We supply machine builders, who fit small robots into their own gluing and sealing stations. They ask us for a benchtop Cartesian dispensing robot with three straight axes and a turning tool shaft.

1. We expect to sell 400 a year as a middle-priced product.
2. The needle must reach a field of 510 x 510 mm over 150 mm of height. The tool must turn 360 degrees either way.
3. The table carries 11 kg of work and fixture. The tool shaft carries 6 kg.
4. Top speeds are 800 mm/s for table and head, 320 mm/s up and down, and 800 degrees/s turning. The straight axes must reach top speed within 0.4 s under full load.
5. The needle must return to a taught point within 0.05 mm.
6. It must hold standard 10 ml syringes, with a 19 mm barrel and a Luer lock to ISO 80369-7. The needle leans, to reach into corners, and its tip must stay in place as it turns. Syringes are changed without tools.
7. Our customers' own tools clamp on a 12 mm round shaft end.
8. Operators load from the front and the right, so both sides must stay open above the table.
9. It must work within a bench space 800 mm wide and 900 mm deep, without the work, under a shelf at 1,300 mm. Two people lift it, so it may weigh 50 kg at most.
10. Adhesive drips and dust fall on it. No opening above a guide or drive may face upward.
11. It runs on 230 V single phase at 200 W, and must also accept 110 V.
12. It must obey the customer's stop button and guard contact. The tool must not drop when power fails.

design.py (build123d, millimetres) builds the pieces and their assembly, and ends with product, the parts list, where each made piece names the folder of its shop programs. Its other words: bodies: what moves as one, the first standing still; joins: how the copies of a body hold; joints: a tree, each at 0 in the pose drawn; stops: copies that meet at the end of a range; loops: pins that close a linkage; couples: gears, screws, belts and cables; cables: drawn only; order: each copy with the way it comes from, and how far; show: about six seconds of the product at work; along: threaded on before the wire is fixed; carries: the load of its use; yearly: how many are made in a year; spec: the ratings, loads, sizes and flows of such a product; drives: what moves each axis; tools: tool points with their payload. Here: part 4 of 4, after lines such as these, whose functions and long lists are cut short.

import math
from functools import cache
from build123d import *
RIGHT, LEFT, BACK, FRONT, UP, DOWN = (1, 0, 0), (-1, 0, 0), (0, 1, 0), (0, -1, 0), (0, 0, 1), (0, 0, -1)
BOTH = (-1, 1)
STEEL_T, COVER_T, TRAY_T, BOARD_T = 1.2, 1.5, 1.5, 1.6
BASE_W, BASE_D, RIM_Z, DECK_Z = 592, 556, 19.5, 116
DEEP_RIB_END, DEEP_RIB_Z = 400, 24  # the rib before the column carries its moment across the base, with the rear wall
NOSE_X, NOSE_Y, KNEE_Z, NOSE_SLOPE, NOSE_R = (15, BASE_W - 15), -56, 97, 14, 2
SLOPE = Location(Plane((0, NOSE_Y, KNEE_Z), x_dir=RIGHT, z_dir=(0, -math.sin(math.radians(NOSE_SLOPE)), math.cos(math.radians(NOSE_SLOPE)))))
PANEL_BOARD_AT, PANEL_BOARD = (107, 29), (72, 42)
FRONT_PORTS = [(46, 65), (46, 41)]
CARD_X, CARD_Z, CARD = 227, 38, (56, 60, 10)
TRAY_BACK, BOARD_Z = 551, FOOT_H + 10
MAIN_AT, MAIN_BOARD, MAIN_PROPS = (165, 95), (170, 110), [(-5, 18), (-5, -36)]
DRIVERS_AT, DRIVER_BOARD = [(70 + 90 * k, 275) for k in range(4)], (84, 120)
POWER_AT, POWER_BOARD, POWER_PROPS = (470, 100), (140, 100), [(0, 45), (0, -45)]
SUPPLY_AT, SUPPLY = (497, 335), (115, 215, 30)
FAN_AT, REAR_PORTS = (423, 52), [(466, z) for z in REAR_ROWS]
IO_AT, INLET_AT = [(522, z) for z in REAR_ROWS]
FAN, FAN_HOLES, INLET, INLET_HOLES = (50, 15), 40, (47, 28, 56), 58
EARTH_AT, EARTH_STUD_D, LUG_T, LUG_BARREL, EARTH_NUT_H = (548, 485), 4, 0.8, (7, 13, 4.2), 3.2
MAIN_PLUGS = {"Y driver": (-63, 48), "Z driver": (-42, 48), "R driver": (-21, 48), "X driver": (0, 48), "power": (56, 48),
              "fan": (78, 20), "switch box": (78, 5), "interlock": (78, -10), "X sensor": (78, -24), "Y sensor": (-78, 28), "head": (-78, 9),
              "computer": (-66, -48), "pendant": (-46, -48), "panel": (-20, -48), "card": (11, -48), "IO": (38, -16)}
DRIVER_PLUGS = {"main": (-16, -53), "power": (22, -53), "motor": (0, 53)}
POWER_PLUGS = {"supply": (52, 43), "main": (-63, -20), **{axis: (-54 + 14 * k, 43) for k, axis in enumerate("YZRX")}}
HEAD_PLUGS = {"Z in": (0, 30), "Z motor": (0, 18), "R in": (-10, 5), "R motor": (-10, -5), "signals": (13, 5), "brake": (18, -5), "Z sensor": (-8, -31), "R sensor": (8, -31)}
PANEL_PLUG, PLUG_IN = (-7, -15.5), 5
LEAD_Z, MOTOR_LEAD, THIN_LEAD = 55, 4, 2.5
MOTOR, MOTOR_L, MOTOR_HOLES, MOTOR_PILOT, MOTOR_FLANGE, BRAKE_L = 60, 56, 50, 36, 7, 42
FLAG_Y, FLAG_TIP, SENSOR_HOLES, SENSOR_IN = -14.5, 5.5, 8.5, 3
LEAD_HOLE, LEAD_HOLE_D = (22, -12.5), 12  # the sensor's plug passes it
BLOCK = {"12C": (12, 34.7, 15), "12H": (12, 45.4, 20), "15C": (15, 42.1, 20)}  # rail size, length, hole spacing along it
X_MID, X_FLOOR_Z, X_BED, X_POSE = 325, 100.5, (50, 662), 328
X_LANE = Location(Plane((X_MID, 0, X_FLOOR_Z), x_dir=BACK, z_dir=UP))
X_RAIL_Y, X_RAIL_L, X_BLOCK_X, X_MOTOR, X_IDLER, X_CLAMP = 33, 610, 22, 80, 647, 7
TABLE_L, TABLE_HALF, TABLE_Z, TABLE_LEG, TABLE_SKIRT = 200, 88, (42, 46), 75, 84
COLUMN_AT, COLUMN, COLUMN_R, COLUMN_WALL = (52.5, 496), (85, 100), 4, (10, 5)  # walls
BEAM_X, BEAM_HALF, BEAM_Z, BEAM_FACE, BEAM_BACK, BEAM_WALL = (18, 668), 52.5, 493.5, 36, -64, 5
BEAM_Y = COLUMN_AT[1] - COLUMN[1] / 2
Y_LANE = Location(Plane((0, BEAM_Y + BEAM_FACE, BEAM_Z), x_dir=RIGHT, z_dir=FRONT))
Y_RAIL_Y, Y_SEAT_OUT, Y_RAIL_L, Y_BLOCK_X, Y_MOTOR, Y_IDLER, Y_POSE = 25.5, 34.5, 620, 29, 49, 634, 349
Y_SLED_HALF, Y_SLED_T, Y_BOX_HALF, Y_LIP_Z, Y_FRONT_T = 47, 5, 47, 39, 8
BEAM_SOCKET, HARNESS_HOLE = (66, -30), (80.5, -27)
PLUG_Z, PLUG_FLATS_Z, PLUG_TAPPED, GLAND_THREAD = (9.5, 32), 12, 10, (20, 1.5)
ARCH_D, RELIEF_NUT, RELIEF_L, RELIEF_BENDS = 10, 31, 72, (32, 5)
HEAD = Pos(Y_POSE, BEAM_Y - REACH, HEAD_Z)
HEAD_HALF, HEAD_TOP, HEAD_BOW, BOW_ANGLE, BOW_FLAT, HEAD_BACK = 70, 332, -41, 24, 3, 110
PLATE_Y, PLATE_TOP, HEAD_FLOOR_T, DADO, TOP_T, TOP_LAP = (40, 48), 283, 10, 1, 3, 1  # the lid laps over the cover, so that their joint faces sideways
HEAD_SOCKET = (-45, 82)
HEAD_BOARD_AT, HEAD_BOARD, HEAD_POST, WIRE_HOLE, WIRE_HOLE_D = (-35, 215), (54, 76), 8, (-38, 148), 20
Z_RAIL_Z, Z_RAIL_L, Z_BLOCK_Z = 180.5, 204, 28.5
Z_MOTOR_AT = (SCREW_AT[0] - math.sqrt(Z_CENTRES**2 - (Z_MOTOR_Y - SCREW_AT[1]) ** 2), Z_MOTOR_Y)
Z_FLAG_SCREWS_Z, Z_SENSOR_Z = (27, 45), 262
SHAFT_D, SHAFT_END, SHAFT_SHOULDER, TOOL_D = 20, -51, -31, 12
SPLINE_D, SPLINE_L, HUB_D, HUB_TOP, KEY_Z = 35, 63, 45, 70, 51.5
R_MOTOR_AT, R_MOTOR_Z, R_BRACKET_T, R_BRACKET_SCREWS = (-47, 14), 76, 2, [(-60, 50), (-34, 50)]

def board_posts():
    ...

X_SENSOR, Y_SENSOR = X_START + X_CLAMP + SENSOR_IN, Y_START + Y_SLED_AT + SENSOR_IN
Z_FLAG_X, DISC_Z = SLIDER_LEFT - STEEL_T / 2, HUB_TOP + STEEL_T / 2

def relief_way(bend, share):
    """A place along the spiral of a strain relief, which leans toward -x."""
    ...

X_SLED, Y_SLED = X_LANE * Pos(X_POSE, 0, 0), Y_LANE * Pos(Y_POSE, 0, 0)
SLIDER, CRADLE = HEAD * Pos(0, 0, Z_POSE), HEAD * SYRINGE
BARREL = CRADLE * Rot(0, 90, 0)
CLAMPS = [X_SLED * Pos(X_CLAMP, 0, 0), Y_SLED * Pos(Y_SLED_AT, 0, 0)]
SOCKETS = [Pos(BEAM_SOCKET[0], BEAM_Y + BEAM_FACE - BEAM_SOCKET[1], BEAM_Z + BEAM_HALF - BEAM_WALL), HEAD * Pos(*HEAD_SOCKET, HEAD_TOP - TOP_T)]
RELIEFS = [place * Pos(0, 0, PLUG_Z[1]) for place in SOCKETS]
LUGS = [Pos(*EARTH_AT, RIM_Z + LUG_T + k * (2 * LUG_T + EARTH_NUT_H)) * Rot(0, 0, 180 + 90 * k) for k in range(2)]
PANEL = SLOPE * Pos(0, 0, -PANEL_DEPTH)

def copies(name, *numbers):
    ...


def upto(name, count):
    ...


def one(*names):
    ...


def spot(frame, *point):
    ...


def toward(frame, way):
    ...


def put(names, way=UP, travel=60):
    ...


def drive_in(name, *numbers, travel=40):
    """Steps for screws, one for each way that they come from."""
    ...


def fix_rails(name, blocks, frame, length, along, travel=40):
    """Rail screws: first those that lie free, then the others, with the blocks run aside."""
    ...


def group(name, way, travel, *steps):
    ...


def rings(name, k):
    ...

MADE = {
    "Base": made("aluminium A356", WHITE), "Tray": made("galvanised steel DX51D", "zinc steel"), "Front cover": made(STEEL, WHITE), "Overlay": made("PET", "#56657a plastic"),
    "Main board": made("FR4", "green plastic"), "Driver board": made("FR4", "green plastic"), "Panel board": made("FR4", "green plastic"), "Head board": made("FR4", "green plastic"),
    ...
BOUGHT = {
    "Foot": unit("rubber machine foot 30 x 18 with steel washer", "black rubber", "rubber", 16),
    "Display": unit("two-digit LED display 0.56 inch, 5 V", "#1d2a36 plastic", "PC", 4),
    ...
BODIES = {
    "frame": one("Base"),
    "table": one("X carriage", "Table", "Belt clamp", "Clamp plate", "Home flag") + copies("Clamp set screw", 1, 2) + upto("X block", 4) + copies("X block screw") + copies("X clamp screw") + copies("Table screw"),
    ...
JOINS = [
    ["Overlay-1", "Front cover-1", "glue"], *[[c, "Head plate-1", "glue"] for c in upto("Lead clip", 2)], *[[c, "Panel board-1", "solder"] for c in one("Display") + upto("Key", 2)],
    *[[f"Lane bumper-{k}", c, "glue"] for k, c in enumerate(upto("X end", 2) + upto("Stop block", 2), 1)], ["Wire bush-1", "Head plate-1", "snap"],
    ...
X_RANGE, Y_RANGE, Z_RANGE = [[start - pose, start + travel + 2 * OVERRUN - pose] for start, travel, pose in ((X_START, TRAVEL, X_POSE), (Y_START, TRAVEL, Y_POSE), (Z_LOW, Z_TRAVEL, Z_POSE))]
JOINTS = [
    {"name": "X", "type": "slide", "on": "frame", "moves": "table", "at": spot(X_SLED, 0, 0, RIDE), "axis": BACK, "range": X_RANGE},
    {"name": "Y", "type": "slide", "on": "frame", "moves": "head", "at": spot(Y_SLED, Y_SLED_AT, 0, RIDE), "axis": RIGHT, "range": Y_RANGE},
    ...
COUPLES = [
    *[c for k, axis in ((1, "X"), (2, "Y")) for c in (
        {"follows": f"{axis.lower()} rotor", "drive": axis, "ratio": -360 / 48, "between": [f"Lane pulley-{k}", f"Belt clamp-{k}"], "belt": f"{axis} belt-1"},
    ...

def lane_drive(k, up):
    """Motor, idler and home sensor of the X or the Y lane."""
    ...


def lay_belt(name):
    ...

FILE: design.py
def clamp_belt(k, up):
    """The clamp is shut on its belt, which is slack so long, before it is screwed to the carriage."""
    name = "XY"[k - 1]
    return [*group(f"{name} clamp", up, 60, put(f"Belt clamp-{k}", up), put(f"Clamp plate-{k}", up), *drive_in("Clamp set screw", 2 * k - 1, 2 * k)), lay_belt(f"{name} belt-1"), put(f"Home flag-{k}", up)]


SLOPE_OUT, SLOPE_IN, SYRINGE_UP, SYRINGE_DOWN = toward(SLOPE, UP), toward(SLOPE, DOWN), toward(CRADLE, RIGHT), toward(CRADLE, LEFT)
ORDER = [
    {"put": ["Base-1"]}, put(upto("Bed dowel", 2) + upto("Column dowel", 2)),
    *group("X axis", UP, 120, put("X bed-1"), put(upto("X rail", 2) + upto("X block", 4)), *fix_rails("X rail screw", upto("X block", 4), X_SLED, 2 * X_BLOCK_X + BLOCK["15C"][1], BACK), *lane_drive(1, UP),
           *[step for k, way in ((1, FRONT), (2, BACK)) for step in group(f"X end {k}", way, 30, put(f"X end-{k}"), put(f"Lane bumper-{k}", [-v for v in way], 20))],
           *drive_in("X end screw"), *drive_in("X tension screw"), *clamp_belt(1, UP), put("X carriage-1"),
           *drive_in("X block screw"), *drive_in("X clamp screw")),
    *drive_in("X bed screw", travel=100), put("X cover-1"), *drive_in("X cover screw"), put("Table-1"), *drive_in("Table screw"),
    put("Column-1"), put(copies("Column dowel", 3, 4)),
    *group("Y axis", UP, 60, put("Beam-1"), put(upto("Y rail", 2) + upto("Y block", 4), FRONT), *fix_rails("Y rail screw", upto("Y block", 4), CLAMPS[1], 2 * Y_SLED_HALF, RIGHT, 60),
           {"put": ["Cable socket-1"], "path": [[0, 0, -25], [-80, 0, 0]]}, put("Socket nut-1"), *lane_drive(2, FRONT),
           *[step for k, way in ((1, RIGHT), (2, LEFT)) for step in group(f"stop {k}", FRONT, 60, put(f"Stop block-{k}"), put(f"Lane bumper-{k + 2}", way, 20))],
           *drive_in("Stop block screw"), *drive_in("Y tension screw"), *clamp_belt(2, FRONT), put("Y carriage-1", FRONT),
           *drive_in("Y block screw", travel=100), *drive_in("Y clamp screw", travel=100), put("Beam strip-1", RIGHT, 700), *drive_in("Strip screw"),
           put("Beam cap-1", LEFT), put("Beam cap-2", RIGHT), *drive_in("Cap screw"), put("Motor lid-1", BACK), *drive_in("Lid screw")),
    put(upto("Tie washer", 4), DOWN, 100), *drive_in("Tie rod", travel=450), put(upto("Head dowel", 2), FRONT),
    *group("head", FRONT, 150, put("Head plate-1"), put(upto("Rail pin", 2) + upto("Floor dowel", 2), FRONT), put(["Z rail-1", "Z block-1"], FRONT), *fix_rails("Z rail screw", one("Z block"), SLIDER * Pos(0, 0, Z_BLOCK_Z), BLOCK["12H"][1], UP), put(copies("Home sensor", 3, 4), FRONT), *drive_in("Sensor screw", 5, 6, 7, 8),
           put("Wire bush-1", BACK), put(upto("Lead clip", 2), FRONT), put("Z stop-1", FRONT), *drive_in("Z stop screw"), put("Bumper-1", UP, 20), put(upto("Bracket dowel", 2)),
           *group("R drive", FRONT, 80, put(["R motor-1", "R rotor-1"]), put("R bracket-1", DOWN), *drive_in("R motor screw"), put("R pinion-1", DOWN), *drive_in("Pulley set screw", 5)),
           *drive_in("R bracket screw", travel=70),
           *group("floor", FRONT, 100, put("Spline housing-1"), put(rings("Hub bearing", 1), DOWN), put(rings("Hub bearing", 2)), put("Spline hub-1", DOWN, 90), put("R wheel-1"),
                  *drive_in("Wheel set screw"), put("Head floor-1", DOWN), *drive_in("Housing screw")),
           *drive_in("Floor screw"), lay_belt("R belt-1"), put("Home disc-1", FRONT, 80), *drive_in("Disc screw"),
           *group("slider", FRONT, 80, put("Z slider-1"), put(rings("Shaft bearing", 1)), put(rings("Shaft bearing", 2)), put("Z flag-1", LEFT), *drive_in("Z flag screw")),
           *drive_in("Z block screw", travel=60), put("Bearing retainer-1"), *drive_in("Retainer screw", 1, 2, 3),
           put(["Spline shaft-1", "Spline nut-1"], DOWN, 280), *drive_in("Spline key screw"), put("Shaft nut-1"),
           *group("screw", UP, 300, put(["Ball screw-1", "Ball nut-1"]), put(rings("Foot bearing", 1), DOWN, 20)), *drive_in("Ball nut screw", travel=80),
           *group("Z drive", UP, 130, put("Z bracket-1"), put("Bumper-2", DOWN), put(["Z motor-1", "Z rotor-1"], DOWN), *drive_in("Z motor screw"), put(upto("Z motor nut", 4), DOWN, 110), put("Z pulley-1"), *drive_in("Pulley set screw", 3), *drive_in("Second set screw", 3)),
           *drive_in("Bracket screw"), put(rings("Screw bearing", 1)), put(rings("Screw bearing", 2)), put("Bearing retainer-2"), *drive_in("Retainer screw", 4, 5, 6),
           put("Z pulley-2"), put("Screw nut-1"), *drive_in("Pulley set screw", 4), *drive_in("Second set screw", 4), lay_belt("Z belt-1"),
           put(upto("Head board post", 4), BACK, 70), put("Head board-1", BACK, 70), *drive_in("Head board screw", travel=70), put(upto("Top post", 4))),
    *drive_in("Head screw", travel=100),
    *group("head top", UP, 60, put("Head top-1"), put("Cable socket-2", DOWN), put("Socket nut-2")), *drive_in("Top screw"), put("Head back-1", BACK), *drive_in("Back screw"),
    *[step for k, end in ((1, "Beam"), (2, "Head")) for step in group(f"arch end {k}", UP, 30, put(f"Arch plug-{k}"), put(f"{end} strain relief-1"))],
    put("Head cover-1", FRONT, 180), *drive_in("Side screw"),
    *group("controller", DOWN, 100, put("Tray-1"), put(upto("Card standoff", 4) + upto("Board standoff", len(board_posts())) + one("Earth stud"), DOWN), put(upto("Inlet nut", 2), FRONT, 20),
           put(copies("Port", 3, 4) + ["IO port-1"], FRONT, 20), put(copies("Jack screw", *range(5, 11)), BACK, 20), put("Fan-1", FRONT, 30), *drive_in("Fan screw"), put(upto("Fan nut", 4), FRONT, 20),
           put("Mains inlet-1", BACK, 70), *drive_in("Inlet screw"), *[put(f"Earth {name}-{k}") for k in (1, 2) for name in ("lock washer", "lug", "nut")], put("Power supply-1"), *drive_in("Supply screw"),
           put(one("Main board", "Power board", "Card reader") + upto("Driver board", 4)), *drive_in("Board screw")),
    *drive_in("Tray screw"), put(upto("Foot", 4), DOWN), *drive_in("Foot screw"),
    *group("front", FRONT, 80, put("Front cover-1"), put(upto("Panel standoff", 4), SLOPE_OUT, 20), put("Overlay-1", SLOPE_OUT, 20),
           put(copies("Port", 1, 2), BACK), put(upto("Jack screw", 4), FRONT, 20),
           *group("panel", SLOPE_IN, 30, put("Panel board-1"), put(["Display-1", "Key-1", "Key-2"], SLOPE_OUT, 20)), *drive_in("Panel screw", travel=20)),
    *drive_in("Front cover screw"),
    *group("holder", DOWN, 30, put("Tilt plate-1"), put("Holder arm-1"), *drive_in("Arm screw"), put("Cradle bar-1", toward(CRADLE, DOWN), 30), *drive_in("Bar screw"),
           put("Cradle foot-1", SYRINGE_DOWN, 20), *drive_in("Cradle screw"), put("Barrel ring-1", toward(CRADLE, DOWN), 30), put("Ring sleeve-1", SYRINGE_UP), *drive_in("Ring screw"),
           put("Thumb screw-1", toward(CRADLE, UP), 15)),
    *drive_in("Arm set screw"),
    *group("syringe", SYRINGE_UP, 130, put("Syringe barrel-1"), put("Needle-1", SYRINGE_DOWN, 20), put("Syringe piston-1", SYRINGE_UP)),
    {**put("Air adapter-1", SYRINGE_UP), "turn": {"at": spot(BARREL, 0, 0, 0), "axis": SYRINGE_UP, "angle": 90}},
]

# Supply rails
#   mains   110 or 230 V, 200 VA: inlet (switch, fuse, filter) to the power supply; earth to the tray's stud and on to the supply's case
#   24 V    8.3 A from the power supply to the power board
#   VM      24 V through two force-guided relays in series and a soft start; a clamp holds it under 27 V when the motors brake
#           each driver has its own 5 A fuse and a lead with 10 A plugs, and takes 3.5 A at its rated force and top speed
#           with full payload X and Y take 2.7 A each at the top of a 0.35 s ramp, Z 1.9 A lifting and 0.5 A holding, R 0.4 A; Z lifts before X and Y run: 6.3 A at most
#   +24 V   1.5 A by a resettable fuse: fan, home sensors and the converter; I/O (0.5 A) and stop circuit with brake (0.5 A) have resettable fuses of their own
#   +5 V    1 A from the main board's converter: panel, pendant; +3.3 V, 0.25 A, from it for the processor, its memory and the card
# Drivers, inputs and their cables
#   X and Y motors   five half bridges on their driver boards, chopped to 4.8 A at a corner of the pentagon; X lead under the deck, Y lead up the column
#   Z and R motors   their driver boards, leads up the column, the arch, and the head board
#   Z brake          fed from the stop circuit, by the head lead and the arch; logic gates hold it open only while all four drivers report READY
#                    a driver takes READY back on heat, overcurrent, low supply or an open winding; the processor then ramps the other axes down
#   home sensors     optocouplers on the main board; X and Y by their own leads, Z and R by the head board and the head lead
#   stop buttons     the closed contacts of switch box, interlock and pendant lie in series with both relays' coils and the brake; these three plug in from outside,
#                    a bridging plug stands in for an interlock or pendant that is not used, and they are left out
#                    the drivers then brake X and Y, living on the energy that these give back; the relays' break contacts are read before each start
#   the arch         16 cores, ten of 0.5 mm2 for the motors, with a plug at each end
#   fan              +24 V from the main board; panel, card reader, computer port and I/O port each have a lead to the main board
#   The leads from the casting lie in a bight, so that the tray can be plugged up and tested beside the base


def laid(body, d, points, frame=Location(), finish="black rubber"):
    """A cable along straight runs, bent at each corner to a little over three diameters."""
    points = [(frame * Pos(*p)).position for p in points]
    ways = [(b - a).normalized() for a, b in zip(points, points[1:])]
    through = [(points[0], ways[0])]
    for corner, before, after in zip(points[1:], ways, ways[1:]):
        tangent = 3.3 * d * math.tan(math.radians(before.get_angle(after) / 2))
        through += [(corner - before * tangent, before), (corner + after * tangent, after)]
    through.append((points[-1], ways[-1]))
    return {"d": d, "finish": finish, "through": [[body, [round(v, 2) for v in p], [round(v, 3) for v in way]] for p, way in through]}


def plug(at, socket, height=LEAD_Z):
    """The two points by which a lead rises from a socket on the tray."""
    x, y = at[0] + socket[0], at[1] + socket[1]
    return [(x, y, BOARD_Z + BOARD_T + PLUG_IN), (x, y, height)]


def from_main(name, d, *points, height=LEAD_Z, **more):
    return laid("frame", d, [*plug(MAIN_AT, MAIN_PLUGS[name], height), *points], **more)


def from_driver(axis, *points):
    return laid("frame", MOTOR_LEAD, [*plug(DRIVERS_AT["YZRX".index(axis)], DRIVER_PLUGS["motor"]), *points])


def from_head_board(name, d, *points):
    x, y, z = HEAD_BOARD_AT[0] - HEAD_PLUGS[name][0], PLATE_Y[1] + HEAD_POST + BOARD_T + PLUG_IN, HEAD_BOARD_AT[1] + HEAD_PLUGS[name][1]
    return laid("head", d, [(x, y, z), (x, points[0][1], z), *points], HEAD)


def up_the_column(k):
    """The way of the k-th lead round the end of the deep rib, through the column and the floor of the beam."""
    low, high = COLUMN_AT[1] + 5 * (k - 2), HARNESS_Y + 4.6 * (k - 2)
    x, turn, z = COLUMN_AT[0] + 5 * k, DEEP_RIB_END + 12, LEAD_Z - 5 * k
    return [(160 + 45 * k, 400, z), (turn, 400, z), (turn, 460, z), (x, 460, z), (x, low, z), (x, low, 200), (HARNESS_X, high, 380), (HARNESS_X, high, BEAM_Z - 36)]


def to_the_arch(k):
    x, y, z = SOCKETS[0].position
    return [*up_the_column(k), (x + 34, y + 4 * (k - 2), BEAM_Z - 10), (x + 34, y + 4 * (k - 2), BEAM_Z + 32.5), (x, y + 4 * (k - 2), BEAM_Z + 32.5), (x, y + 4 * (k - 2), z + 5)]


def from_the_arch(name, k):
    x, y = HEAD_SOCKET[0], HEAD_SOCKET[1] + 4 * k
    return from_head_board(name, MOTOR_LEAD, (x, y, PLATE_TOP), (x, y, HEAD_TOP - TOP_T + 5))


def to_the_rear(k, x, z):
    """The way of the k-th lead from the main board, between the deep rib and the power supply, to a socket in the rear flange."""
    lane = (DEEP_RIB_END + 20 + 5 * k, LEAD_Z)
    return [(300, 165 + 5 * k, LEAD_Z), (lane[0], 165 + 5 * k, lane[1]), (lane[0], 465, lane[1]), (x, 505, z), (x, REAR_PLUG_Y, z)]


def along(body, place, sign=1):
    return [body, spot(place, 0, 0, 0), [sign * v for v in toward(place, UP)]]


HARNESS_X, HARNESS_Y = HARNESS_HOLE[0] + 0.5, BEAM_Y + BEAM_FACE - HARNESS_HOLE[1]
TERMINALS_Y, TERMINALS_Z, INLET_Y = SUPPLY_AT[1] + SUPPLY[1] / 2 - 2, RIM_Z + 15, TRAY_BACK - INLET[2]
REAR_PLUG_Y, FRONT_PLUG_Y = TRAY_BACK - TRAY_T - 12, NOSE_Y + COVER_T + 12
in_lug = lambda k, reach: [spot(LUGS[k], x, 0, LUG_BARREL[2] / 2 + 0.1) for x in (reach, LUG_BARREL[0] + 1)]
terminal = lambda x, reach: [(SUPPLY_AT[0] + x, TERMINALS_Y + reach, TERMINALS_Z), (SUPPLY_AT[0] + x, TERMINALS_Y, TERMINALS_Z)]
inlet_pin = lambda x, reach: [(INLET_AT[0] + x, INLET_Y, INLET_AT[1]), (INLET_AT[0] + x, INLET_Y - reach, INLET_AT[1])]
sensor_lead = lambda lane, x, depth: [spot(lane, x + LEAD_HOLE[0], FLAG_Y, -depth), spot(lane, x + LEAD_HOLE[0], FLAG_Y, 1.7), spot(lane, x + 12, FLAG_Y, 1.7)]
panel_plug = lambda depth: spot(PANEL, PANEL_BOARD_AT[0] + PANEL_PLUG[0], PANEL_BOARD_AT[1] + PANEL_PLUG[1], -BOARD_T - depth)
wire_hole = lambda dx, dz: [(WIRE_HOLE[0] + dx, 78, WIRE_HOLE[1] + dz), (WIRE_HOLE[0] + dx, 26, WIRE_HOLE[1] + dz)]
ARCH = {"d": ARCH_D, "finish": "black rubber", "through": [
    along("frame", RELIEFS[0] * Pos(0, 0, -PLUG_TAPPED)), *[along("frame", RELIEFS[0] * relief_way(RELIEF_BENDS[0], share)) for share in (0, 0.5, 1)],
    ["frame", [-1, 500, 864], [0.06, -0.08, 0.995]], ["head", [160, 455, 1051], [0.975, -0.22, 0]], ["head", [240, 438, 1021], [0.73, -0.19, -0.655]],
    *[along("head", RELIEFS[1] * relief_way(RELIEF_BENDS[1], share), -1) for share in (1, 0)], along("head", RELIEFS[1] * Pos(0, 0, -PLUG_TAPPED), -1)]}
CABLES = [
    laid("frame", 2.5, inlet_pin(10, 14) + terminal(35, 14), finish="brown plastic"), laid("frame", 2.5, inlet_pin(0, 14) + terminal(25, 14), finish="blue plastic"),
    laid("frame", 2.5, inlet_pin(-14, 10) + in_lug(0, 40), finish="#9bc53d plastic"),
    laid("frame", 2.5, in_lug(1, 23)[::-1] + terminal(15, 20), finish="#9bc53d plastic"),
    laid("frame", 5.5, [*plug(POWER_AT, POWER_PLUGS["supply"]), (SUPPLY_AT[0] + 70, 200, LEAD_Z), (SUPPLY_AT[0] + 70, 330, LEAD_Z), (SUPPLY_AT[0] - 2, 400, LEAD_Z),
                        (SUPPLY_AT[0] - 2, TERMINALS_Y + 22, LEAD_Z), *terminal(-33, 22)], finish="red plastic"),
    from_main("power", MOTOR_LEAD, (370, 143, LEAD_Z), *plug(POWER_AT, POWER_PLUGS["main"])[::-1], finish="grey plastic"),
    *[laid("frame", MOTOR_LEAD, [*plug(POWER_AT, POWER_PLUGS[axis]), (POWER_AT[0] + POWER_PLUGS[axis][0], 185 + 5 * k, LEAD_Z), (at[0] + DRIVER_PLUGS["power"][0], 185 + 5 * k, LEAD_Z),
                                 *plug(at, DRIVER_PLUGS["power"])[::-1]], finish="red plastic") for k, (axis, at) in enumerate(zip("YZRX", DRIVERS_AT))],
    *[from_main(f"{axis} driver", MOTOR_LEAD, *plug(at, DRIVER_PLUGS["main"])[::-1], finish="grey plastic") for axis, at in zip("YZRX", DRIVERS_AT)],
    from_driver("X", (395, 328, LEAD_Z), (395, 235, 45), (X_MID, 175, 45), (X_MID, 150, 45), (X_MID, X_MOTOR + MOTOR / 2, 45)),
    from_main("X sensor", THIN_LEAD, (275, 30, LEAD_Z), (380, 30, LEAD_Z), (380, 125, LEAD_Z), *sensor_lead(X_LANE, X_SENSOR, 35)),
    from_driver("Y", *up_the_column(4), (115, HARNESS_Y + 10, BEAM_Z - 22), (115, HARNESS_Y + 10, BEAM_Z + 12), (Y_MOTOR + MOTOR / 2, HARNESS_Y + 10, BEAM_Z + 12)),
    from_main("Y sensor", THIN_LEAD, (40, 200, LEAD_Z), (40, 370, LEAD_Z), *up_the_column(0), *sensor_lead(Y_LANE, Y_SENSOR, 17)),
    from_driver("Z", *to_the_arch(2)), from_driver("R", *to_the_arch(3)), from_main("head", MOTOR_LEAD, (34, 200, LEAD_Z), (34, 380, LEAD_Z), *to_the_arch(1)),
    ARCH, *[from_the_arch(name, k) for k, name in enumerate(("Z in", "R in", "signals"), -1)],
    from_head_board("Z motor", MOTOR_LEAD, (Z_MOTOR_AT[0] - MOTOR / 2, 84, HEAD_BOARD_AT[1] + HEAD_PLUGS["Z motor"][1])),
    from_head_board("brake", THIN_LEAD, (Z_MOTOR_AT[0] - MOTOR / 2, 76, HEAD_BOARD_AT[1] + HEAD_PLUGS["brake"][1])),
    from_head_board("R motor", MOTOR_LEAD, *wire_hole(-2, -2), (WIRE_HOLE[0] - 2, 26, R_MOTOR_Z + 48)),
    from_head_board("Z sensor", THIN_LEAD, *wire_hole(0, 3.5), (-30, 38.3, 215), (Z_FLAG_X, 38.3, 236), (Z_FLAG_X, 38.3, Z_SENSOR_Z - 12)),
    from_head_board("R sensor", THIN_LEAD, *wire_hole(3.5, -1), (-30, 38.3, 128), (-22, 38.3, 110), (-22, 38.3, DISC_Z), (-12, 38.3, DISC_Z)),
    *[from_main(name, MOTOR_LEAD, (x + 12, 22, LEAD_Z), (x, -8, z), (x, FRONT_PLUG_Y, z), finish="grey plastic") for name, (x, z) in zip(("computer", "pendant"), FRONT_PORTS)],
    from_main("panel", MOTOR_LEAD, (110, -10, LEAD_Z), panel_plug(34), panel_plug(PLUG_IN), finish="grey plastic"),
    from_main("card", MOTOR_LEAD, (CARD_X, 26, CARD_Z + 5), (CARD_X, NOSE_Y + CARD[1] - 0.5, CARD_Z + 5), finish="grey plastic"),
    from_main("IO", 1.2, *to_the_rear(2, *IO_AT), finish="grey plastic"),
    *[from_main(name, 3.5, *to_the_rear(k, *at), finish="grey plastic") for k, (name, at) in enumerate(zip(("switch box", "interlock"), REAR_PORTS))],
    *[laid("frame", 1.5, [*plug(MAIN_AT, (MAIN_PLUGS["fan"][0], MAIN_PLUGS["fan"][1] + 1.25 * s), LEAD_Z + s), (300, 175, LEAD_Z - 5 + s), (430, 210, LEAD_Z - 10 + s), (430, 470, LEAD_Z - 10 + s),
                          (FAN_AT[0] + 23, 510, FAN_AT[1] - 13 + s), (FAN_AT[0] + 23, TRAY_BACK - TRAY_T - FAN[1], FAN_AT[1] - 13 + s)], finish=f"{colour} plastic") for s, colour in zip(BOTH, ("red", "black"))],
]

product = {
    "name": "Benchtop dispensing robot, four axes, 510 x 510 x 150",
    "yearly": 400,
    "pieces": {**{name: {"folder": name.lower().replace(" ", "_"), **piece} for name, piece in MADE.items()}, **BOUGHT},
    "bodies": BODIES,
    "joins": JOINS,
    "joints": JOINTS,
    "stops": [{"joint": joint, "at": end, "between": [piece, bumper]} for joint, ends, piece, bumpers in
              (("X", X_RANGE, "X carriage-1", upto("Lane bumper", 2)), ("Y", Y_RANGE, "Y carriage-1", copies("Lane bumper", 3, 4)), ("Z", Z_RANGE, "Z slider-1", upto("Bumper", 2))) for end, bumper in zip(ends, bumpers)],
    "couples": COUPLES,
    "loops": [{"between": ["shaft", "hub"], "type": "slot", "at": spot(HEAD * Rot(0, 0, 45), SHAFT_D / 2, 0, SPLINE_L / 2), "axis": toward(Rot(0, 0, 45), RIGHT), "along": UP}],
    # Rated is what the motors pull at top speed on 24 V; peak, at low speed, stays under the holding torque through the gearing: 1.1 N m on 48 mm and on 20 mm a turn, and 0.255 N m through 5 to 1.
    "drives": [
        {"joint": "X", "by": ["Lane motor-1", "Lane rotor-1"], "rated": 80, "peak": 130, "speed": 800},
        {"joint": "Y", "by": ["Lane motor-2", "Lane rotor-2"], "rated": 80, "peak": 130, "speed": 800},
        {"joint": "Z", "by": ["Z motor-1", "Z rotor-1"], "rated": 170, "peak": 280, "speed": 320, "brake": True},
        {"joint": "R", "by": ["R motor-1", "R rotor-1"], "rated": 0.6, "peak": 0.9, "speed": 800},
    ],
    "tools": [{"on": "Spline shaft-1", "at": spot(HEAD, 0, 0, SHAFT_END), "payload_kg": 6}, {"on": "Table-1", "at": spot(X_SLED, 0, 0, TABLE_Z[1]), "payload_kg": 11}],
    "carries": [{"on": ["Table-1"], "newtons": 108}, {"on": ["Spline shaft-1"], "newtons": 59}],
    "cables": CABLES,
    "order": ORDER,
    "show": [
        {"move": {"X": 70, "Y": -84}, "seconds": 0.6}, {"move": {"Z": -122}, "seconds": 0.7},
        {"move": {"Y": 36}, "seconds": 0.7, "steady": True}, {"move": {"R": 90}, "seconds": 0.3}, {"move": {"X": -70}, "seconds": 0.7, "steady": True}, {"move": {"R": 180}, "seconds": 0.3},
        {"move": {"Y": -84}, "seconds": 0.7, "steady": True}, {"move": {"R": 270}, "seconds": 0.3}, {"move": {"X": 70}, "seconds": 0.7, "steady": True},
        {"move": {"Z": 10}, "seconds": 0.6}, {"move": {"X": -215, "Y": 220, "R": -120}, "seconds": 1}, {"move": {"X": 0, "Y": 0, "Z": 0, "R": 0}, "seconds": 0.9},
    ],
    "spec": {"size": [676, 728, None], "grams": 42000, "volts": 230, "watts": 200},
}
